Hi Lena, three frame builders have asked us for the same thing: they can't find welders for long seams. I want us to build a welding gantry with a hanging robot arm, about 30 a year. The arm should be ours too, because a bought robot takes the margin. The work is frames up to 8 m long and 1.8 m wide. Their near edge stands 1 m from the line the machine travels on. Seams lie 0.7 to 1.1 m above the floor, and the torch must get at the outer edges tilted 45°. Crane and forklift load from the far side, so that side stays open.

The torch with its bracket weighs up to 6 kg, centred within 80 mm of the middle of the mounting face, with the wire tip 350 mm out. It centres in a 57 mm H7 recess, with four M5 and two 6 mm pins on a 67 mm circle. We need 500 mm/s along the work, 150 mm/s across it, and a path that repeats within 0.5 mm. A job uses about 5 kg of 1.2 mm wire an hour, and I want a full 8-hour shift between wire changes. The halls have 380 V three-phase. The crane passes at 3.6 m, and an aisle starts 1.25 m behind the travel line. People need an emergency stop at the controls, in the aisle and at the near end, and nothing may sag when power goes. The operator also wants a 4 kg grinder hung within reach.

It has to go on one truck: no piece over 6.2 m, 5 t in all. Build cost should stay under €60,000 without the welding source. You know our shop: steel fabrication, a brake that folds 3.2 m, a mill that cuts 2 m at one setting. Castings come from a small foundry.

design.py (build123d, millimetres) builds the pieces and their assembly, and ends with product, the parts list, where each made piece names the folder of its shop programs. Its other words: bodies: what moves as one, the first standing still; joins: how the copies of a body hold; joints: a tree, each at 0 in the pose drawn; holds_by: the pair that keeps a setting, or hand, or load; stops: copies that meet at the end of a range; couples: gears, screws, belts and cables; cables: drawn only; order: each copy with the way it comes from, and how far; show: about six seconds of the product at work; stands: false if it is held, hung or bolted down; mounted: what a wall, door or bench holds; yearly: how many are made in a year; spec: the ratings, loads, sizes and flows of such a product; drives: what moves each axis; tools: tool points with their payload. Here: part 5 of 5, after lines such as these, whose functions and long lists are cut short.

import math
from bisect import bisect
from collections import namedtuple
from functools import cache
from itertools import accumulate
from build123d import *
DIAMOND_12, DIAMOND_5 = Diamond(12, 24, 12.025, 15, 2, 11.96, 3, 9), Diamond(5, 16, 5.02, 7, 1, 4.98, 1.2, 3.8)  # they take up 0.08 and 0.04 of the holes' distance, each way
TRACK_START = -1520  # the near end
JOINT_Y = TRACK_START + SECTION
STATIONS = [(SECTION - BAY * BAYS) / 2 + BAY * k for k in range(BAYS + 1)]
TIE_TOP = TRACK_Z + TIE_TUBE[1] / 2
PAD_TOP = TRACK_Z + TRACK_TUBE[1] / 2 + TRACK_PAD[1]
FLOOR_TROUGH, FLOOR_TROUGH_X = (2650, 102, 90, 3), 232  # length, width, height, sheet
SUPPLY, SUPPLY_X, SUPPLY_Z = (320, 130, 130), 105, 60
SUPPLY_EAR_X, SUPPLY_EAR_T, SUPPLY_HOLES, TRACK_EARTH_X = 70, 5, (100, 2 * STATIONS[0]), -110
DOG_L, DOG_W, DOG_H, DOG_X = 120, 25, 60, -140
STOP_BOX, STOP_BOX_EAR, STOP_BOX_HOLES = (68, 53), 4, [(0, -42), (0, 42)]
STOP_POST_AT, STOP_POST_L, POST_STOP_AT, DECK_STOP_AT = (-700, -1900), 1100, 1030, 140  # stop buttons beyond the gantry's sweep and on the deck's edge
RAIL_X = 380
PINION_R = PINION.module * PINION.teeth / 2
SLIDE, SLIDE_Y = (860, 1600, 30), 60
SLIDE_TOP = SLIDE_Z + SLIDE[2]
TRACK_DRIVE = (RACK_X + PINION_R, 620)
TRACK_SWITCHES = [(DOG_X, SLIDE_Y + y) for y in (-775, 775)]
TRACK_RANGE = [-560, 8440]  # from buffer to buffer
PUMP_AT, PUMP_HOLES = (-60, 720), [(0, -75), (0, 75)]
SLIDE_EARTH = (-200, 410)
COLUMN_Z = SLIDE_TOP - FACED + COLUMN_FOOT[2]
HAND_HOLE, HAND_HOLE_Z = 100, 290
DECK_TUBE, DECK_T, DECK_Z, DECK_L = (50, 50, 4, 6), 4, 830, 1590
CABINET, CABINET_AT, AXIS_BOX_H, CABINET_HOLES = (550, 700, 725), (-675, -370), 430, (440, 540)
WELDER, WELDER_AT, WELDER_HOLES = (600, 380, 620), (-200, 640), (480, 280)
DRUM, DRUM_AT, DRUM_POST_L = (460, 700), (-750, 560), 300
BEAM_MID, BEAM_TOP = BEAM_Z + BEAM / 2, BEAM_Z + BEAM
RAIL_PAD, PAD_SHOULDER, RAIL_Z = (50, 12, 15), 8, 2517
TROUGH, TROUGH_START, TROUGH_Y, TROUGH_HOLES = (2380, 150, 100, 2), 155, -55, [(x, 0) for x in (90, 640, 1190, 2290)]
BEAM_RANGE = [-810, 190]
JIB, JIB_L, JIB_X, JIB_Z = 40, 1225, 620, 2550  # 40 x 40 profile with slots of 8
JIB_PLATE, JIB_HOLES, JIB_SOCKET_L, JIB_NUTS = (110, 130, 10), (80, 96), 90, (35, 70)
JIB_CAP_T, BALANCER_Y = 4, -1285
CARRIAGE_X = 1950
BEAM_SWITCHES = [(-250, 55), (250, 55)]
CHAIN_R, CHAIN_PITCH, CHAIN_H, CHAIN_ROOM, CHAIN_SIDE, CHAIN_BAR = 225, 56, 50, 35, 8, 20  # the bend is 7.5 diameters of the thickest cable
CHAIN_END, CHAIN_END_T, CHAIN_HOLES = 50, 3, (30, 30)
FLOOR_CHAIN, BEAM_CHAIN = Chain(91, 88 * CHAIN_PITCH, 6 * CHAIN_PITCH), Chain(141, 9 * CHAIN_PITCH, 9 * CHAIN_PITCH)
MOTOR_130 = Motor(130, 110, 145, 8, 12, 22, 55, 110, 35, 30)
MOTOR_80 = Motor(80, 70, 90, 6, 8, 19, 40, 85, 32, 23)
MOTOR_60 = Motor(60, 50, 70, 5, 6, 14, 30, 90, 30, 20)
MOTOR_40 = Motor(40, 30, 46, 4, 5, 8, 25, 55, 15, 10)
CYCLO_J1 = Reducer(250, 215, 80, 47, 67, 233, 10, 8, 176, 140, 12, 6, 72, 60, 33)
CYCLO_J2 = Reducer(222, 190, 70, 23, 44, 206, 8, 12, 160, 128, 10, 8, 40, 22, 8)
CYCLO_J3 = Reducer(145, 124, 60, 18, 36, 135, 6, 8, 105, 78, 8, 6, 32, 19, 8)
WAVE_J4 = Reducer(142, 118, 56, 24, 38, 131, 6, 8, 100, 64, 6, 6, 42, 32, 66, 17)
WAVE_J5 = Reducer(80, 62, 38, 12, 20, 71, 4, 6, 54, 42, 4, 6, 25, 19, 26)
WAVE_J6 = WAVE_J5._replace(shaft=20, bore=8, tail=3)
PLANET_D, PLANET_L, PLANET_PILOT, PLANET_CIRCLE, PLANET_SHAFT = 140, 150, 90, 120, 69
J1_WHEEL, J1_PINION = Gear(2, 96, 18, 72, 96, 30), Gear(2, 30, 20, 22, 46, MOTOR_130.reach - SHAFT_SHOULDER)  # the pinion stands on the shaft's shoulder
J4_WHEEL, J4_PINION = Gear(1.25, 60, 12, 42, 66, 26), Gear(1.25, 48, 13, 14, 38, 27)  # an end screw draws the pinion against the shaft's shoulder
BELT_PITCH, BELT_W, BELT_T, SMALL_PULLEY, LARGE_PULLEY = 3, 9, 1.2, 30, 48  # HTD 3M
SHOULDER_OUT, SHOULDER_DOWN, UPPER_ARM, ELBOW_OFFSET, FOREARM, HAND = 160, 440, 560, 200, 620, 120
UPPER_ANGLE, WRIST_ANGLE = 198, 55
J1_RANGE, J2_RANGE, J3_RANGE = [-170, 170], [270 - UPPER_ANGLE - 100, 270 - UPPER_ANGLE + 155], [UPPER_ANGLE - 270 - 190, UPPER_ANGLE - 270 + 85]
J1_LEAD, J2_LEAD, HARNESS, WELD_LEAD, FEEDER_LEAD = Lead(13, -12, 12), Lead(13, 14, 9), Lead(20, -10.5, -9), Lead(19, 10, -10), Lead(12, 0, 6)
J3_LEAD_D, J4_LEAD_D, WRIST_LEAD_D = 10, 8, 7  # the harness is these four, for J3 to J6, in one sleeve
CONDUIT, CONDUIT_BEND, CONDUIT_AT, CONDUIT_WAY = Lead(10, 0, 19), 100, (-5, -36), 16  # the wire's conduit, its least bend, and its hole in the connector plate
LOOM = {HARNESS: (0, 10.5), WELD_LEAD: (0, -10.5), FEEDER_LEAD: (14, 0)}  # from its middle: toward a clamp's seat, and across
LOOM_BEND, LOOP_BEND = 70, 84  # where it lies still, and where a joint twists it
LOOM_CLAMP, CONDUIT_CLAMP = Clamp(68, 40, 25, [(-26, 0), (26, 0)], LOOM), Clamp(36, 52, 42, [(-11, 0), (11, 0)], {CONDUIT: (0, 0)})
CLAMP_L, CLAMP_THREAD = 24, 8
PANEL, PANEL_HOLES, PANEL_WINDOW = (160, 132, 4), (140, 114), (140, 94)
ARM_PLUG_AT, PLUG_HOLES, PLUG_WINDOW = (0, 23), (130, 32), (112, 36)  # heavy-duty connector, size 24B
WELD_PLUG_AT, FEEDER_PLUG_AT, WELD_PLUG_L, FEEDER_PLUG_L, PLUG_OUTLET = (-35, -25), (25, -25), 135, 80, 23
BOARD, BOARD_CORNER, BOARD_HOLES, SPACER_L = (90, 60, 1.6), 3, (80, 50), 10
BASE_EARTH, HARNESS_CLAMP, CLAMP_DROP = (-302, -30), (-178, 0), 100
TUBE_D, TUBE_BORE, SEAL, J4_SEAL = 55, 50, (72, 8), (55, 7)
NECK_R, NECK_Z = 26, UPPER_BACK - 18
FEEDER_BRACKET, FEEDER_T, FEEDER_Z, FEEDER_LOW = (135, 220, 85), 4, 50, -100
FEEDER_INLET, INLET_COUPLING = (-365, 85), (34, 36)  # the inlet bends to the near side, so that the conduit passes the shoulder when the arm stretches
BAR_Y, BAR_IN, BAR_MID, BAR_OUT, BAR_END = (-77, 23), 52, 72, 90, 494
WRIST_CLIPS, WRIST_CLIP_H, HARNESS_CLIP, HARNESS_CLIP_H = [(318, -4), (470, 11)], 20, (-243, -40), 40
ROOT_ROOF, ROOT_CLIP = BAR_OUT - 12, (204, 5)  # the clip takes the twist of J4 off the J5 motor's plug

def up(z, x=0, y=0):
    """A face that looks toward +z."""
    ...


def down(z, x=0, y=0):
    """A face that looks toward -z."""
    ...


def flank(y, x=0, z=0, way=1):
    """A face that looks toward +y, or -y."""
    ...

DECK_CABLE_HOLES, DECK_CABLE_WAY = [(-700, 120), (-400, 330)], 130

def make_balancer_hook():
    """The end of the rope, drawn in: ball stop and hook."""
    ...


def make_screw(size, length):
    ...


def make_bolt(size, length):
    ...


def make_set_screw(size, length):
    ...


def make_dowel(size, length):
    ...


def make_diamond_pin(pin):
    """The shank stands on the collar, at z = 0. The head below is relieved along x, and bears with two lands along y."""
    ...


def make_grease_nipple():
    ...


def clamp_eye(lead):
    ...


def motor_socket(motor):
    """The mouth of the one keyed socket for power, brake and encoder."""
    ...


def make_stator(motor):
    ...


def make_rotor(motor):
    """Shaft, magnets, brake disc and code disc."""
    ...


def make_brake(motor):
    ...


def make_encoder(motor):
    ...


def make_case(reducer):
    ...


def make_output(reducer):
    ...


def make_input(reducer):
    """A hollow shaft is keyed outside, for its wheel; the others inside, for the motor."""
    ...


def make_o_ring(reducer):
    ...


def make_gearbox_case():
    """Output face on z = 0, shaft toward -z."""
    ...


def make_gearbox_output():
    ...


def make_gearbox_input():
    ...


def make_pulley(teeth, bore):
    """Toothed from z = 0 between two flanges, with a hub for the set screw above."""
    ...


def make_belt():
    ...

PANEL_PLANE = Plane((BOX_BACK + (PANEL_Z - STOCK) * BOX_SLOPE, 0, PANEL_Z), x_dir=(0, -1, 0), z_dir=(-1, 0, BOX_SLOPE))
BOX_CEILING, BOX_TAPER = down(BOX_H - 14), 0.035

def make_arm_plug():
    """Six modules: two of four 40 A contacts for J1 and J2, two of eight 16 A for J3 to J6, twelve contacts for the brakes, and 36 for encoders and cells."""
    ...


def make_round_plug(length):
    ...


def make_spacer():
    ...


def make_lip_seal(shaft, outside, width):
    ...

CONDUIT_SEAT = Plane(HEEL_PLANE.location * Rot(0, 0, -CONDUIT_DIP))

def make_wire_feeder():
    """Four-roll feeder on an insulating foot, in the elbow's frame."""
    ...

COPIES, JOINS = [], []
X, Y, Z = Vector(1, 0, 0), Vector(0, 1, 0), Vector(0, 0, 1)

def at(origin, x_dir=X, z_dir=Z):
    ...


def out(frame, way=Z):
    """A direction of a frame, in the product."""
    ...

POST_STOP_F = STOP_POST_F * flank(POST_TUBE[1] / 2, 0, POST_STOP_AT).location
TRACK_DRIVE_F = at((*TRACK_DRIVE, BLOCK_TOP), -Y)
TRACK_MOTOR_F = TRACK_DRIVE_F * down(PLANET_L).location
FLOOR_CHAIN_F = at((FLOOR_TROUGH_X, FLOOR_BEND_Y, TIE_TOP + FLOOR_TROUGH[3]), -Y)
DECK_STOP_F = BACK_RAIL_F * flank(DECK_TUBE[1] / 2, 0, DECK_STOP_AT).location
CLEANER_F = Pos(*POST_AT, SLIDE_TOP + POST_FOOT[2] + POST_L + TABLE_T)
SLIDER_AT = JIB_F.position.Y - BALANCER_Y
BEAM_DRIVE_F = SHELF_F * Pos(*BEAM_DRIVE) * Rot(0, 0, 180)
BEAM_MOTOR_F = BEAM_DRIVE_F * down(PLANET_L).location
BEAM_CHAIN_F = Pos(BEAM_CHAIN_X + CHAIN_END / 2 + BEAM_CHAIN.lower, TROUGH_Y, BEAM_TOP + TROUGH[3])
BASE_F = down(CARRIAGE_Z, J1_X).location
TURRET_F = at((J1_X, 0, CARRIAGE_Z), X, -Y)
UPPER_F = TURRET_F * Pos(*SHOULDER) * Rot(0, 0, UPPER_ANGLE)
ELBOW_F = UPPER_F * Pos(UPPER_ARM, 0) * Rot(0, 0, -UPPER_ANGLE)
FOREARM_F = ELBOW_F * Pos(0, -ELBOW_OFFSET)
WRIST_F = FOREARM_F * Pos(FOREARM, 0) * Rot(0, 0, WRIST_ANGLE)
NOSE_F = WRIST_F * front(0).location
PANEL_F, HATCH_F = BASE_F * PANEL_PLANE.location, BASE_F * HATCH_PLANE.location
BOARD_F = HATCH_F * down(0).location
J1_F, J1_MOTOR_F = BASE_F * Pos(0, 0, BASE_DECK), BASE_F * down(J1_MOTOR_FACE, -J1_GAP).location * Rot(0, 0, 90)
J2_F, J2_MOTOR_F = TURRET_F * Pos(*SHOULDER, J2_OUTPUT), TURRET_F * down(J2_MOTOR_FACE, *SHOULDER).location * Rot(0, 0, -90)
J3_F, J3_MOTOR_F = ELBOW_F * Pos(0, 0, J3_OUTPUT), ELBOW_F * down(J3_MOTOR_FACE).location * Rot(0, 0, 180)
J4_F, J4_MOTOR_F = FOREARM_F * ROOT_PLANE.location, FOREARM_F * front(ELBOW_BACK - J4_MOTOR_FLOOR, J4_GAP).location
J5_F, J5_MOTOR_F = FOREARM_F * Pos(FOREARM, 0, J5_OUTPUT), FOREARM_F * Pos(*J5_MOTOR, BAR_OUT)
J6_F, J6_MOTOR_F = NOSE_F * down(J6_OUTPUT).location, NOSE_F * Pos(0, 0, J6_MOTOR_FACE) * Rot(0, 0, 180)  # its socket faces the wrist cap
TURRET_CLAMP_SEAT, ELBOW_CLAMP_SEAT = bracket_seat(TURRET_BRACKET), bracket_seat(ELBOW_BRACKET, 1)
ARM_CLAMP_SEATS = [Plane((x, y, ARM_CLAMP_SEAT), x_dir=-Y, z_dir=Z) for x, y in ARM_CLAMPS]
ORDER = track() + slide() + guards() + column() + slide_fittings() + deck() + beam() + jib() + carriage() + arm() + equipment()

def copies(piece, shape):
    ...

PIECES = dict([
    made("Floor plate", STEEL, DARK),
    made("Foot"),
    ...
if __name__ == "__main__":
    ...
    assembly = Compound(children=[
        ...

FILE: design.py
        *copies("Balancer hook", make_balancer_hook()),  # Balancer hook
        *copies("Track gearbox case", make_gearbox_case()),  # Track gearbox case
        *copies("Track gearbox output", make_gearbox_output()),  # Track gearbox output
        *copies("Track gearbox input", make_gearbox_input()),  # Track gearbox input
        *copies("Beam gearbox case", make_gearbox_case()),  # Beam gearbox case
        *copies("Beam gearbox output", make_gearbox_output()),  # Beam gearbox output
        *copies("Beam gearbox input", make_gearbox_input()),  # Beam gearbox input
        *copies("Motor 130 stator", make_stator(MOTOR_130)),  # Motor 130 stator
        *copies("Motor 130 rotor", make_rotor(MOTOR_130)),  # Motor 130 rotor
        *copies("Motor 130 brake", make_brake(MOTOR_130)),  # Motor 130 brake
        *copies("Motor 130 encoder", make_encoder(MOTOR_130)),  # Motor 130 encoder
        *copies("Motor 80 stator", make_stator(MOTOR_80)),  # Motor 80 stator
        *copies("Motor 80 rotor", make_rotor(MOTOR_80)),  # Motor 80 rotor
        *copies("Motor 80 brake", make_brake(MOTOR_80)),  # Motor 80 brake
        *copies("Motor 80 encoder", make_encoder(MOTOR_80)),  # Motor 80 encoder
        *copies("Motor 60 stator", make_stator(MOTOR_60)),  # Motor 60 stator
        *copies("Motor 60 rotor", make_rotor(MOTOR_60)),  # Motor 60 rotor
        *copies("Motor 60 brake", make_brake(MOTOR_60)),  # Motor 60 brake
        *copies("Motor 60 encoder", make_encoder(MOTOR_60)),  # Motor 60 encoder
        *copies("Motor 40 stator", make_stator(MOTOR_40)),  # Motor 40 stator
        *copies("Motor 40 rotor", make_rotor(MOTOR_40)),  # Motor 40 rotor
        *copies("Motor 40 brake", make_brake(MOTOR_40)),  # Motor 40 brake
        *copies("Motor 40 encoder", make_encoder(MOTOR_40)),  # Motor 40 encoder
        *copies("J1 reducer case", make_case(CYCLO_J1)),  # J1 reducer case
        *copies("J1 reducer output", make_output(CYCLO_J1)),  # J1 reducer output
        *copies("J1 reducer input", make_input(CYCLO_J1)),  # J1 reducer input
        *copies("J2 reducer case", make_case(CYCLO_J2)),  # J2 reducer case
        *copies("J2 reducer output", make_output(CYCLO_J2)),  # J2 reducer output
        *copies("J2 reducer input", make_input(CYCLO_J2)),  # J2 reducer input
        *copies("J3 reducer case", make_case(CYCLO_J3)),  # J3 reducer case
        *copies("J3 reducer output", make_output(CYCLO_J3)),  # J3 reducer output
        *copies("J3 reducer input", make_input(CYCLO_J3)),  # J3 reducer input
        *copies("J4 reducer case", make_case(WAVE_J4)),  # J4 reducer case
        *copies("J4 reducer output", make_output(WAVE_J4)),  # J4 reducer output
        *copies("J4 reducer input", make_input(WAVE_J4)),  # J4 reducer input
        *copies("J5 reducer case", make_case(WAVE_J5)),  # J5 reducer case
        *copies("J5 reducer output", make_output(WAVE_J5)),  # J5 reducer output
        *copies("J5 reducer input", make_input(WAVE_J5)),  # J5 reducer input
        *copies("J6 reducer case", make_case(WAVE_J6)),  # J6 reducer case
        *copies("J6 reducer output", make_output(WAVE_J6)),  # J6 reducer output
        *copies("J6 reducer input", make_input(WAVE_J6)),  # J6 reducer input
        *copies("J1 O-ring", make_o_ring(CYCLO_J1)),  # J1 O-ring
        *copies("J2 O-ring", make_o_ring(CYCLO_J2)),  # J2 O-ring
        *copies("J3 O-ring", make_o_ring(CYCLO_J3)),  # J3 O-ring
        *copies("Lip seal", make_lip_seal(TUBE_D, *SEAL)),  # Lip seal
        *copies("J4 lip seal", make_lip_seal(WAVE_J4.shaft, *J4_SEAL)),  # J4 lip seal
        *copies("Grease nipple", make_grease_nipple()),  # Grease nipple
        *copies("Board spacer", make_spacer()),  # Board spacer
        *copies("Arm plug", make_arm_plug()),  # Arm plug
        *copies("Weld plug", make_round_plug(WELD_PLUG_L)),  # Weld plug
        *copies("Feeder plug", make_round_plug(FEEDER_PLUG_L)),  # Feeder plug
        *copies("Wire feeder", make_wire_feeder()),  # Wire feeder
        *copies("Motor pulley", make_pulley(SMALL_PULLEY, MOTOR_40.shaft)),  # Motor pulley
        *copies("Wrist pulley", make_pulley(LARGE_PULLEY, WAVE_J5.shaft)),  # Wrist pulley
        *copies("Belt", make_belt()),  # Belt
        *copies("Dowel 12x24", make_dowel(12, 24)),  # Dowel 12x24
        *copies("Diamond pin 12", make_diamond_pin(DIAMOND_12)),  # Diamond pin 12
        *copies("Diamond pin 5", make_diamond_pin(DIAMOND_5)),  # Diamond pin 5
        *copies("Dowel 8x40", make_dowel(8, 40)),  # Dowel 8x40
        *copies("Dowel 5x16", make_dowel(5, 16)),  # Dowel 5x16
        *copies("Bolt M16x45", make_bolt(16, 45)),  # Bolt M16x45
        *copies("Bolt M16x60", make_bolt(16, 60)),  # Bolt M16x60
        *copies("Bolt M20x60", make_bolt(20, 60)),  # Bolt M20x60
        *copies("Screw M3x6", make_screw(3, 6)),  # Screw M3x6
        *copies("Screw M3x8", make_screw(3, 8)),  # Screw M3x8
        *copies("Screw M4x10", make_screw(4, 10)),  # Screw M4x10
        *copies("Screw M4x12", make_screw(4, 12)),  # Screw M4x12
        *copies("Screw M4x16", make_screw(4, 16)),  # Screw M4x16
        *copies("Screw M4x20", make_screw(4, 20)),  # Screw M4x20
        *copies("Screw M4x40", make_screw(4, 40)),  # Screw M4x40
        *copies("Screw M5x12", make_screw(5, 12)),  # Screw M5x12
        *copies("Screw M5x16", make_screw(5, 16)),  # Screw M5x16
        *copies("Screw M5x30", make_screw(5, 30)),  # Screw M5x30
        *copies("Screw M5x45", make_screw(5, 45)),  # Screw M5x45
        *copies("Screw M5x60", make_screw(5, 60)),  # Screw M5x60
        *copies("Screw M6x10", make_screw(6, 10)),  # Screw M6x10
        *copies("Screw M6x14", make_screw(6, 14)),  # Screw M6x14
        *copies("Thread lock screw M6x14", make_screw(6, 14)),  # Thread lock screw M6x14
        *copies("Screw M6x16", make_screw(6, 16)),  # Screw M6x16
        *copies("Screw M6x20", make_screw(6, 20)),  # Screw M6x20
        *copies("Screw M6x25", make_screw(6, 25)),  # Screw M6x25
        *copies("Screw M6x30", make_screw(6, 30)),  # Screw M6x30
        *copies("Screw M6x40", make_screw(6, 40)),  # Screw M6x40
        *copies("Screw M8x20", make_screw(8, 20)),  # Screw M8x20
        *copies("Screw M8x25", make_screw(8, 25)),  # Screw M8x25
        *copies("Screw M8x30", make_screw(8, 30)),  # Screw M8x30
        *copies("Screw M8x35", make_screw(8, 35)),  # Screw M8x35
        *copies("Screw M8x55", make_screw(8, 55)),  # Screw M8x55
        *copies("Screw M10x20", make_screw(10, 20)),  # Screw M10x20
        *copies("Screw M10x25", make_screw(10, 25)),  # Screw M10x25
        *copies("Screw M10x35", make_screw(10, 35)),  # Screw M10x35
        *copies("Screw M10x40", make_screw(10, 40)),  # Screw M10x40
        *copies("Screw M10x45", make_screw(10, 45)),  # Screw M10x45
        *copies("Screw M12x35", make_screw(12, 35)),  # Screw M12x35
        *copies("Screw M12x45", make_screw(12, 45)),  # Screw M12x45
        *copies("Screw M16x25", make_screw(16, 25)),  # Screw M16x25
        *copies("Screw M16x45", make_screw(16, 45)),  # Screw M16x45
        *copies("Set screw M3x5", make_set_screw(3, 5)),  # Set screw M3x5
        *copies("Set screw M6x12", make_set_screw(6, 12)),  # Set screw M6x12
    ])


def spot(frame, *point):
    return [round(v, 2) for v in (frame * Pos(*point)).position]

def hinge(name, on, moves, frame, limits=None):
    return {"name": name, "type": "hinge", "on": on, "moves": moves, "at": list(frame.position), "axis": list(out(frame)), **({"range": limits} if limits else {})}


def geared(follows, drive, ratio, follower, driver, bought=False):
    return {"follows": follows, "drive": drive, "ratio": ratio, "between": [follower, driver], **({"unit": True} if bought else {})}


def driven(joint, frame, number, rated, peak, speed):
    return {"joint": joint, "by": [f"Motor {frame} stator-{number}", f"Motor {frame} rotor-{number}"], "rated": rated, "peak": peak, "speed": speed, "brake": True}


def via(moves_with, frame, *points):
    """Points of a cable's way in a frame, each with its heading."""
    return [[moves_with, spot(frame, *point), [round(v, 3) for v in out(frame, Vector(heading).normalized())]] for point, heading in points]


def plugged(moves_with, frame, motor):
    return via(moves_with, frame * motor_socket(motor).location, ((0, 0, 0), -Z))


def cable(diameter, *ways, finish="black rubber"):
    return {"d": diameter, "finish": finish, "through": [point for way in ways for point in way]}


HERE, EARTH = Pos(0, 0, 0), "green and yellow plastic"
CABINET_SIDE = CABINET_AT[1] + CABINET[1] / 2


def from_controller(across, reach):
    """From a gland in the cabinet's side down through the deck."""
    x, y = DECK_CABLE_HOLES[0][0] + across, DECK_CABLE_HOLES[0][1] + reach
    return via("slide", HERE, ((x, CABINET_SIDE, 1000 + reach), Y), ((x, y, 850), -Z), ((x, y, 770), -Z))


def arriving(way):
    return [[moves_with, point, [-v for v in heading]] for moves_with, point, heading in way[::-1]]


def in_chain(moves_with, frame, chain, lane, lift=0):
    """Round the bend of an energy chain, and out over its moving end."""
    middle, radius = CHAIN_R + CHAIN_H / 2, CHAIN_R - lift
    return via(moves_with, frame, ((0, lane, middle - radius), X), ((radius, lane, middle), Z), ((0, lane, middle + radius), -X), ((-chain.upper - CHAIN_END, lane, middle + radius), -X))


def floor_loop(lane, lift, y):
    """From the supply box through the floor chain, and back under the deck along x, at this y."""
    return (via("ground", HERE, ((FLOOR_TROUGH_X + lane, JOINT_Y - SUPPLY[1] / 2, FLOOR_CHAIN_F.position.Z + CHAIN_H / 2 + lift), -Y))
            + in_chain("slide", FLOOR_CHAIN_F, FLOOR_CHAIN, lane, lift) + via("slide", HERE, ((115, y, LOOP_Z - lift), -X)))


def beam_loop(lane):
    return via("slide", HERE, ((1230, TROUGH_Y + lane, TROUGH_Z), X)) + in_chain("carriage", BEAM_CHAIN_F, BEAM_CHAIN, lane)


def to_carriage(lane, lift):
    """Up the column, along the trough and through the beam chain."""
    y, hole = 0.7 * lane, COLUMN_Z + HAND_HOLE_Z + lift
    return via("slide", HERE, ((-260, y, hole), X), ((-140, y, hole), X), ((-lift, y, hole + 140), Z), ((-lift, y, BEAM_TOP - 30), Z), ((110 - lift, y - 20, BEAM_TOP + 80 + lift), (1, -0.3, 0)),
               ((400, TROUGH_Y + lane, TROUGH_Z), X)) + beam_loop(lane)


def to_base(lane, plug, outlet):
    """From the beam chain down behind the beam, to the side outlet of a plug."""
    return (via("carriage", HERE, ((1440 + lane, 170, 3090), (-0.2, 1, -0.9)), ((1440 + lane, 320, 2760), -Z), ((1500 + lane, 330, 2440), (0.3, 0, -1)))
            + via("carriage", plug, ((170, 0, outlet[1]), -X), ((outlet[0], 0, outlet[1]), -X)))


def through_base(lead, plug, x):
    """From behind a plug through the clamp and the cable tube of J1."""
    return (via("carriage", plug, ((x, 0, -14), -Z)) + via("carriage", BASE_F, *[((HARNESS_CLAMP[0] + end, *clamp_eye(lead)), X) for end in (-10, 10)], ((-75, lead.z, 36 - lead.x), X), ((lead.x, lead.z, 111), Z))
            + via("turret", TURRET_F, ((lead.x, -262, lead.z), -Y)))


def bent(radius, start, turns, end, lane=(0, 0)):
    """A lead's points and headings from one section of its loom to another, z along it. The loom runs straight from turn to turn, bends with this radius, and twists on the way."""
    way = FilletPolyline(start.origin, *turns, end.origin, radius=radius).wire()
    steps, sections, points = math.ceil(2 * way.length / radius), [start], []
    for k in range(1, steps + 1):
        heading, side = way % (k / steps), sections[-1].x_dir
        sections.append(Plane(way @ (k / steps), x_dir=side - heading * side.dot(heading), z_dir=heading))
    twist = sections[-1].x_dir.get_signed_angle(end.x_dir, end.z_dir)
    for k, section in enumerate(sections):
        phase = math.pi * k / steps
        off = (section.x_dir * lane[0] + section.y_dir * lane[1]).rotate(Axis((0, 0, 0), section.z_dir), twist * (1 - math.cos(phase)) / 2)
        points.append((section.origin + off, section.z_dir + section.z_dir.cross(off) * math.radians(twist) * math.pi * math.sin(phase) / (2 * way.length)))
    return points


def ahead(section, distance):
    return section.offset(distance).origin


def mouths(clamp, seat):
    """The sections at which a way enters and leaves a clamp."""
    return [Plane(seat.from_local_coords((0, end * CLAMP_L / 2, clamp.middle)), x_dir=-seat.z_dir, z_dir=seat.y_dir) for end in (-1, 1)]


def through_arm(lead):
    """From clamp to clamp, in and out of the upper arm on the axes of J2 and J3, where it only twists, and onto the elbow's hub. The clamps are closed with the joints at mid-range."""
    on_turret, inner, outer, on_elbow = (mouths(LOOM_CLAMP, seat) for seat in (TURRET_CLAMP_SEAT, *ARM_CLAMP_SEATS, ELBOW_CLAMP_SEAT))
    tube_end, on_hub = Plane((0, -260, HARNESS.z), x_dir=Z, z_dir=-Y), Plane(Rot(0, 0, 40) * at((108, 0, -22), -X, Y))
    necks, lane = [Plane((0, 0, NECK_Z), x_dir=X + Y, z_dir=Z), Plane((UPPER_ARM, 0, NECK_Z), x_dir=-X, z_dir=-Z)], LOOM[lead]
    j2_neck, j3_neck = (Plane(frame.inverse() * UPPER_F * neck.location) for frame, neck in zip((TURRET_F, ELBOW_F), necks))

    def loop(start, end):
        return bent(LOOP_BEND, start, [(side.origin.X, side.origin.Y, NECK_Z - LOOP_BEND - 1) for side in (start, end)], end, lane)

    def in_arm(neck, mouth, way):
        rise = ahead(neck, way * (LOOP_BEND + 1))
        start, *turns, end = [neck, rise, rise + (way * 105, -30, 0), ahead(mouth, -way * 30), mouth][::way]
        return bent(LOOP_BEND, start, turns, end, lane)

    rising = bent(LOOM_BEND, tube_end, [ahead(tube_end, 144), (125, -293, -77), ahead(on_turret[0], -27)], on_turret[0], lane)
    leaving = bent(LOOP_BEND, on_elbow[1], [(on_elbow[1].origin.X, on_elbow[1].origin.Y, on_hub.origin.Z)], on_hub, lane)
    return (via("turret", TURRET_F, *rising[1:], *loop(on_turret[1], j2_neck)[:-1]) + via("upper arm", UPPER_F, *in_arm(necks[0], inner[0], 1), *in_arm(necks[1], outer[1], -1))
            + via("elbow", ELBOW_F, *loop(j3_neck, on_elbow[0])[1:], *leaving))


def to_feeder():
    """From the beam chain round the beam into the base, and through J1 to the turret's clamp. From there a free bow of 1400 stands out beside the arm and takes J2 and J3."""
    grommet, clamp = Plane(PANEL_PLANE.location * down(PANEL[2], *CONDUIT_AT).location), mouths(CONDUIT_CLAMP, CONDUIT_SEAT)
    tube_start, tube_end = up(111, CONDUIT.x, CONDUIT.z), flank(-260, CONDUIT.x, CONDUIT.z, way=-1)
    return (via("carriage", HERE, ((1440, 80, 2990), (-0.5, 0.42, -0.8)), ((1310, 225, 2620), (0, 0.05, -1)), ((1400, 150, 2340), (0.6, -0.6, -0.55)), ((1570, 18, 2277), (1, -0.38, 0.03)))
            + via("carriage", BASE_F, *bent(CONDUIT_BEND, grommet, [ahead(grommet, 40), (-195, 48, 9), ahead(tube_start, -CONDUIT_BEND - 2)], tube_start))
            + via("turret", TURRET_F, *bent(CONDUIT_BEND, tube_end, [ahead(tube_end, 64)], clamp[0]), (clamp[1].origin, clamp[1].z_dir))
            + via("upper arm", UPPER_F, ((UPPER_ARM, -100, 630), (1, -0.15, 0))) + via("elbow", ELBOW_F, ((*FEEDER_INLET, CONDUIT_BEND + INLET_COUPLING[1]), -Z)))


LOOP_Z, TROUGH_Z = FLOOR_CHAIN_F.position.Z + 2 * CHAIN_R + CHAIN_H / 2, BEAM_CHAIN_F.position.Z + CHAIN_H / 2
SUPPLY_END, WELDER_SIDE = SUPPLY_X - SUPPLY[0] / 2, WELDER_AT[1] - WELDER[1] / 2
ELBOW_BRANCH = via("elbow", ELBOW_F, ((54, 93, -7), (-1, 0.55, 0.25)))
WRIST_BRANCH = via("elbow", ELBOW_F, ((-134, -159, 80), X))
PLUG_F, LEAD_F, FEEDER_PLUG_F = (PANEL_F * Pos(*place, PANEL[2]) for place in (ARM_PLUG_AT, WELD_PLUG_AT, FEEDER_PLUG_AT))
STOP_GLAND = (STOP_BOX[0] / 2, 0, STOP_BOX[1] / 2)

# Supply rails
#   380 V three-phase, 63 A, with earth: supply box, floor chain (5 x 16 mm2), main switch and fuses of the controller, and on to the welding source (40 A).
#   200 V servo channels, from the controller's transformer, peak: track, beam, J1 and J2 32 A (2.5 mm2), J3 14 A, J4 9 A, J5 and J6 3 A.
#   24 V, 10 A, from the controller: eight brake outputs, four limit switch inputs, the stop circuit, oil pump and torch cleaner.
#   5 V, 2 A, from the controller: the encoders. When it is off, 3.6 V cells hold their count: the arm's on the battery board, the travels' in the controller.
#   42 V, 4 A, from the welding source: feeder lead. Welding current, 500 A at 60% duty: 95 mm2 out to the feeder, and back from the work socket of the supply box.
# Each motor has one hybrid cable for power, earth, brake and encoder.
# The stop buttons on door, deck and post and the gate terminals of the supply box lie in series, in two channels: each opens both drive contactors, and the brakes close.
# Air at 6 bar goes to the torch cleaner; shielding gas goes to the welding source, and on in the feeder lead to the valve in the feeder.
# The leads in the arm are robot cables, for 360 degrees of twist a metre each way.
CABLES = [
    cable(28, floor_loop(-21, 0, -640), via("slide", HERE, ((-640, -640, LOOP_Z), -X), ((-790, -490, 600), Y), ((-735, -10, 580), Y), ((-735, 120, 710), Z), ((-735, 120, 850), Z), ((-735, CABINET_SIDE, 1000), -Y))),  # mains
    cable(WELD_LEAD.diameter, floor_loop(5, 0, -612), via("slide", HERE, ((-330, -612, LOOP_Z), -X), ((-430, -490, 700), Y), ((-430, 240, 710), Y), ((-375, 350, 830), Z), ((-350, WELDER_SIDE, 970), Y))),  # work return
    cable(10, floor_loop(23, 10, -592), via("slide", HERE, ((-600, -592, 590), -X), ((-700, -480, 560), Y), ((-690, -20, 620), Y)), arriving(from_controller(-12, -20))),  # stop circuit
    cable(8, floor_loop(23, -11, -592)[:-1], via("slide", HERE, ((270, -690, 700), Z), ((284, -685, 980), Z)), via("slide", CLEANER_F, ((0, -65, 110), Y))),  # air hose
    cable(8, floor_loop(23, -1, -592), via("slide", HERE, ((-310, -592, LOOP_Z), -X), ((-405, -490, 700), Y), ((-405, 220, 710), Y), ((-365, 310, 830), Z), ((-310, WELDER_SIDE, 970), Y))),  # gas hose
    cable(7, via("ground", POST_STOP_F, (STOP_GLAND, X)), via("ground", Pos(*STOP_POST_AT), ((-60, -40, 960), -Z), ((-46, 0, 800), -Z), ((-46, 0, 90), -Z), ((-70, 130, 4), Y)),
          via("ground", HERE, ((-200, TRACK_START, 4), Y), ((-200, JOINT_Y - 120, 4), Y), ((SUPPLY_END, JOINT_Y, 90), X))),  # stop post
    cable(7, via("slide", DECK_STOP_F, (STOP_GLAND, X)), via("slide", HERE, ((-975, -520, 735), (0.3, 1, 0)), ((-900, 100, 720), (0.3, 1, 0)), ((-790, 170, 715), X)), arriving(from_controller(-22, 47))),  # deck stop
    *[cable(8, via("ground", Pos(0, JOINT_Y), ((SUPPLY_END, 45 * way, 165), -X), ((TRACK_EARTH_X, 120 * way, 190), way * Y), ((TRACK_EARTH_X, STATIONS[0] * way, TIE_TOP + 16), -Z)), finish=EARTH)
      for way in (-1, 1)],  # earth bonds of the two track sections, 16 mm2
    cable(20, via("slide", HERE, ((-560, CABINET_SIDE, 1100), Y), ((-430, WELDER_SIDE, 1100), Y))),  # welding source
    cable(14, from_controller(0, 40), via("slide", HERE, ((-520, 330, 430), (1, 1, -0.3)), ((-470, 560, 460), Y)), plugged("slide", TRACK_MOTOR_F, MOTOR_130)),
    cable(14, from_controller(30, 0), to_carriage(-17, 22), via("carriage", HERE, ((1540, 110, 3130), (0, 1, -0.3)), ((1740, 360, 3060), X)), plugged("carriage", BEAM_MOTOR_F, MOTOR_130)),
    cable(30, from_controller(12, -26), to_carriage(-42, 0), to_base(-42, PLUG_F, (82, 80))),  # arm
    cable(WELD_LEAD.diameter, via("slide", HERE, ((-400, WELDER_SIDE, 970), -Y), ((-400, 345, 840), -Z), ((-400, 345, 700), -Z), ((-380, 140, 580), -Y)),
          to_carriage(3, -10), to_base(3, LEAD_F, (34, WELD_PLUG_L - PLUG_OUTLET))),  # welding cable
    cable(FEEDER_LEAD.diameter, via("slide", HERE, ((-440, WELDER_SIDE, 970), -Y), ((-435, 355, 840), -Z), ((-435, 355, 700), -Z), ((-370, 140, 610), -Y)),
          to_carriage(22, 12), to_base(22, FEEDER_PLUG_F, (34, FEEDER_PLUG_L - PLUG_OUTLET))),  # feeder lead
    # The wire has a PTFE-lined conduit of its own from drum to feeder, held at the chain's ends and on the turret; it turns freely in the feeder's coupling
    cable(CONDUIT.diameter, via("slide", HERE, ((*DRUM_AT, DECK_Z + DRUM[1] + 200), Z), ((-420, 300, 2560), (0.6, -0.4, 1)), ((180, 60, 2850), (1, -0.25, 0)), ((620, TROUGH_Y + 53, 2790), (1, 0, -0.2))), beam_loop(53),
          to_feeder(), finish="white plastic"),
    *[cable(5, from_controller(-20 + 12 * k, -48), via("slide", HERE, ((-420, y / 2.5, 350), (0.3, y / 800, 0)), ((-380, 0.68 * y, 340), (0.3, y / 800, 0)), ((-360, 0.88 * y, 350), (1, y / 800, 0)),
                                                       ((x - 40, y - math.copysign(30, y), 350), (1, y / 1200, 0)), ((x, y, TIE_TOP + DOG_H + 95), -Z))) for k, (x, y) in enumerate(TRACK_SWITCHES)],
    *[cable(5, from_controller(44 + 7 * k, 12), to_carriage(33 + 8 * k, -8),
            via("carriage", HERE, ((1590 + 8 * k, 20, 3080), -Z), ((CARRIAGE_X + x - 50, y - 15 * k, 2930 + 10 * k), X), ((CARRIAGE_X + x, y, BEAM_TOP + DOG_H + 95), -Z))) for k, (x, y) in enumerate(BEAM_SWITCHES)],
    cable(6, from_controller(-22, 30), via("slide", HERE, ((-480, 270, 440), (1, 0.3, -0.3)), ((*SLIDE_EARTH, SLIDE_TOP + 16), -Z)), finish=EARTH),  # earth bond of the gantry
    cable(4, via("carriage", PLUG_F, ((48, 8, -14), -Z)), via("carriage", BASE_F * BOX_CEILING.location, ((*BASE_EARTH, 16), -Z)), finish=EARTH),  # earth bond of the arm
    cable(7, from_controller(35, 30), via("slide", HERE, ((-400, 330, 520), (1, 0.3, 0)), ((-230, 360, 520), (1, 0.3, 0)), ((PUMP_AT[0], PUMP_AT[1] - 62, 450), Y))),  # oil pump
    cable(7, from_controller(38, -28), via("slide", HERE, ((-400, -330, 560), (1, -0.3, 0)), ((100, -360, 640), X), ((260, -420, 900), Z)), via("slide", CLEANER_F, ((-25, 65, 100), -Y))),  # torch cleaner
    cable(4, via("slide", HERE, ((PUMP_AT[0] - 52, PUMP_AT[1] - 20, 330), -X), ((TRACK_DRIVE[0] + 65, TRACK_DRIVE[1] + 45, 290), -Z),
                 ((TRACK_DRIVE[0] + 65, TRACK_DRIVE[1] + 45, 225), -Z), *[((TRACK_DRIVE[0] + x, TRACK_DRIVE[1] + 0.7 * x, 196), (-1, -0.7, 0)) for x in (41, 34)]), finish="white plastic"),  # oil for the pinion
    cable(4, via("carriage", PLUG_F, ((48, -8, -14), -Z)), via("carriage", BOARD_F, ((-36, 0, SPACER_L + BOARD[2]), -Z))),  # battery board
    cable(HARNESS.diameter, through_base(HARNESS, PLUG_F, 14), through_arm(HARNESS), ELBOW_BRANCH, via("elbow", ELBOW_F, ((-10, 101, 14), (-1, -0.15, 0.4))),
          via("elbow", ELBOW_F, ((-160, 55, 92), (-1, -0.3, 0)), ((*HARNESS_CLIP, FEEDER_Z + HARNESS_CLIP_H), -Y)), WRIST_BRANCH),
    cable(WELD_LEAD.diameter, through_base(WELD_LEAD, LEAD_F, 0), through_arm(WELD_LEAD), via("elbow", ELBOW_F, ((0, 100, -39), -X), ((-120, 66, -35), -X))),
    cable(FEEDER_LEAD.diameter, through_base(FEEDER_LEAD, FEEDER_PLUG_F, 0), through_arm(FEEDER_LEAD), via("elbow", ELBOW_F, ((0, 95, -21), -X), ((-120, 66, -8), -X))),
    cable(J1_LEAD.diameter, through_base(J1_LEAD, PLUG_F, -16), via("turret", TURRET_F, ((-40, -316, 70), (-1, 0, 1)), ((-130, -295, 100), -X), ((-245, -275, 70), (-1, 0, -0.7)), ((-298, -308, 22), (0, -1, -0.8))),
          plugged("turret", J1_MOTOR_F, MOTOR_130), finish="grey rubber"),
    cable(J2_LEAD.diameter, through_base(J2_LEAD, PLUG_F, -40), via("turret", TURRET_F, ((61, -321, -15), (1, -0.15, -0.2)), ((165, -294, -12), (1, 0.1, 0)), ((225, -290, -13), (1, -0.1, 0)), ((285, -325, 35), (0.2, -1, 0.7)), ((300, -405, 118), (0, -1, 0.7))),
          plugged("turret", J2_MOTOR_F, MOTOR_130)),
    cable(J3_LEAD_D, ELBOW_BRANCH, via("elbow", ELBOW_F, ((-3, 114, 47), (-0.22, -0.32, 0.92))), via("elbow", J3_MOTOR_F * motor_socket(MOTOR_80).location, ((0, 0, 0), (0, -0.3, -1)))),
    cable(J4_LEAD_D, WRIST_BRANCH, via("elbow", ELBOW_F, ((-80, -142, 78), (1, 0.4, 0))), plugged("elbow", J4_MOTOR_F, MOTOR_60)),
    cable(WRIST_LEAD_D, WRIST_BRANCH, via("elbow", FOREARM_F, ((15, ROOT_CLIP[1], 0), X)), via("forearm", FOREARM_F, ((ROOT_CLIP[0] + 5, ROOT_CLIP[1], 0), X), ((245, 16, 20), (1, 0, 1))), plugged("forearm", J5_MOTOR_F, MOTOR_40)),
    cable(WRIST_LEAD_D, WRIST_BRANCH, via("elbow", FOREARM_F, ((15, -5, 0), X)),
          via("forearm", FOREARM_F, ((225, -5, 0), X), ((276, 0, 60), Z), ((276, 0, 86), Z), *[((x, y, BAR_OUT + WRIST_CLIP_H), X) for x, y in ((302, -4), WRIST_CLIPS[0], (420, 2), WRIST_CLIPS[1], (502, 10))],
              ((565, 2, 123), X), ((FOREARM - 20, 0, 125), X), ((FOREARM + 3, 0, 102), -Z)),
          via("wrist", WRIST_F, ((0, 3, 48), -Z), ((0, -11, 27), (0, -1, -0.45)), ((0, -28, 3), -Z), ((0, -4, -23), Y))),  # round the J6 motor to an angled plug under the cap
]

product = {
    "name": "Cantilever welding gantry with a hanging six-axis arm",
    "yearly": 30,
    "pieces": PIECES,
    "bodies": {name: [copy[0] for copy in COPIES if copy[2] == name] for name in dict.fromkeys(copy[2] for copy in COPIES)},
    # Screws are set with thread locker, and the faces and plugs of the grease rooms with flange sealant; neither is listed
    "joins": JOINS,
    "joints": [
        {"name": "track", "type": "slide", "on": "ground", "moves": "slide", "at": [RAIL_X, SLIDE_Y, PAD_TOP + 25], "axis": [0, 1, 0], "range": TRACK_RANGE},
        {"name": "beam", "type": "slide", "on": "slide", "moves": "carriage", "at": [CARRIAGE_X, -180, RAIL_Z], "axis": [1, 0, 0], "range": BEAM_RANGE},
        hinge("J1", "carriage", "turret", J1_F, J1_RANGE),
        # J2 and J3 have their whole ranges only in some poses: the controller narrows them where the arm would meet the beam or itself
        hinge("J2", "turret", "upper arm", J2_F, J2_RANGE),
        hinge("J3", "upper arm", "elbow", J3_F, J3_RANGE),  # it ends before the wrist reaches the shoulder
        hinge("J4", "elbow", "forearm", J4_F, [-155, 155]),
        hinge("J5", "forearm", "wrist", J5_F, [-135 - WRIST_ANGLE, 135 - WRIST_ANGLE]),
        hinge("J6", "wrist", "flange", J6_F, [-205, 205]),
        hinge("track pinion", "slide", "track pinion", TRACK_DRIVE_F),
        hinge("track rotor", "slide", "track rotor", TRACK_DRIVE_F * Pos(0, 0, PLANET_L)),
        hinge("beam pinion", "carriage", "beam pinion", BEAM_DRIVE_F),
        hinge("beam rotor", "carriage", "beam rotor", BEAM_DRIVE_F * Pos(0, 0, PLANET_L)),
        hinge("J1 wheel", "turret", "J1 wheel", J1_F),
        hinge("J1 rotor", "turret", "J1 rotor", J1_MOTOR_F * down(0).location),
        hinge("J2 rotor", "turret", "J2 rotor", J2_MOTOR_F * down(0).location),
        hinge("J3 rotor", "elbow", "J3 rotor", J3_MOTOR_F * down(0).location),
        hinge("J4 wheel", "elbow", "J4 wheel", J4_F),
        hinge("J4 rotor", "elbow", "J4 rotor", J4_MOTOR_F * down(0).location),
        hinge("J5 pulley", "forearm", "J5 pulley", J5_F),
        hinge("J5 rotor", "forearm", "J5 rotor", J5_MOTOR_F),
        hinge("J6 rotor", "wrist", "J6 rotor", J6_MOTOR_F * down(0).location),
        {"name": "balancer", "type": "slide", "on": "slide", "moves": "balancer", "at": [JIB_X, BALANCER_Y, JIB_Z - 12], "axis": [0, 1, 0],
         "range": [SLIDER_AT + 20 - JIB_L, SLIDER_AT - 20 - JIB_SOCKET_L], "holds_by": "hand"},
    ],
    "stops": [
        {"joint": "track", "at": TRACK_RANGE[0], "between": ["Striker-1", "Track buffer-1"]},
        {"joint": "track", "at": TRACK_RANGE[1], "between": ["Striker-2", "Track buffer-2"]},
        {"joint": "beam", "at": BEAM_RANGE[0], "between": ["Carriage plate-1", "Beam buffer-1"]},
        {"joint": "beam", "at": BEAM_RANGE[1], "between": ["Carriage plate-1", "Beam buffer-2"]},
        {"joint": "balancer", "at": SLIDER_AT + 20 - JIB_L, "between": ["Tool slider-1", "Jib cap-1"]},
        {"joint": "balancer", "at": SLIDER_AT - 20 - JIB_SOCKET_L, "between": ["Tool slider-1", "Jib socket-1"]},
    ],
    "couples": [
        geared("track pinion", "track", math.degrees(1 / PINION_R), "Pinion-1", "Rack-1"),  # it runs on over Rack-2 to Rack-5
        geared("track rotor", "track pinion", 15, "Track gearbox input-1", "Track gearbox output-1", True),
        geared("beam pinion", "beam", -math.degrees(1 / PINION_R), "Pinion-2", "Rack-6"),
        geared("beam rotor", "beam pinion", 50, "Beam gearbox input-1", "Beam gearbox output-1", True),
        geared("J1 wheel", "J1", -36.75, "J1 reducer input-1", "J1 reducer output-1", True),
        geared("J1 rotor", "J1 wheel", -J1_WHEEL.teeth / J1_PINION.teeth, "J1 pinion-1", "J1 wheel-1"),
        geared("J2 rotor", "J2", 121, "J2 reducer input-1", "J2 reducer output-1", True),
        geared("J3 rotor", "J3", -121, "J3 reducer input-1", "J3 reducer output-1", True),
        geared("J4 wheel", "J4", -50, "J4 reducer input-1", "J4 reducer output-1", True),
        geared("J4 rotor", "J4 wheel", -J4_WHEEL.teeth / J4_PINION.teeth, "J4 pinion-1", "J4 wheel-1"),
        geared("J5 pulley", "J5", -50, "J5 reducer input-1", "J5 reducer output-1", True),
        {"follows": "J5 rotor", "drive": "J5 pulley", "between": ["Motor pulley-1", "Wrist pulley-1"], "belt": "Belt-1"},
        geared("J6 rotor", "J6", -50, "J6 reducer input-1", "J6 reducer output-1", True),
    ],
    # Rated and peak are the motor's torque through the gearing, or the reducer's own rating where that is less.
    "drives": [
        driven("track", 130, 1, 3000, 7000, 500),
        driven("beam", 130, 2, 6000, 9000, 150),
        driven("J1", 130, 3, 700, 2100, 195),
        driven("J2", 130, 4, 740, 1960, 200),
        driven("J3", 80, 1, 167, 412, 200),
        driven("J4", 60, 1, 27, 80, 430),
        driven("J5", 40, 2, 17, 34, 430),
        driven("J6", 40, 1, 11, 33, 630),
    ],
    "tools": [{"on": "Tool flange-1", "at": spot(NOSE_F, 0, 0, HAND), "payload_kg": 6}],  # the torch, its lead from the feeder, the work's lead to the supply box and the cell's fence are fitted on site
    "cables": CABLES,
    "order": ORDER,  # weldments are painted before anything is screwed on, and cables are drawn in before the covers close
    "show": [
        {"move": {"J2": 88, "J3": -118, "J5": -100, "beam": -150}, "seconds": 1.2},
        {"move": {"J1": 20, "J4": 30, "J6": -60}, "seconds": 0.6},
        {"move": {"track": 2400}, "seconds": 2, "steady": True},
        {"move": {"J1": -20, "J4": -30, "J6": 150}, "seconds": 0.8},
        {"move": {"beam": -750}, "seconds": 1, "steady": True},
        {"move": {"track": 0, "beam": 0, "J1": 0, "J2": 0, "J3": 0, "J4": 0, "J5": 0, "J6": 0}, "seconds": 1.6},
    ],
    "stands": False,
    "mounted": [copy[0] for copy in COPIES if copy[1] == "Floor plate"] + ["Post foot-1"],  # all are anchored to the floor
    "spec": {"grams": 4200000, "volts": 380},
}
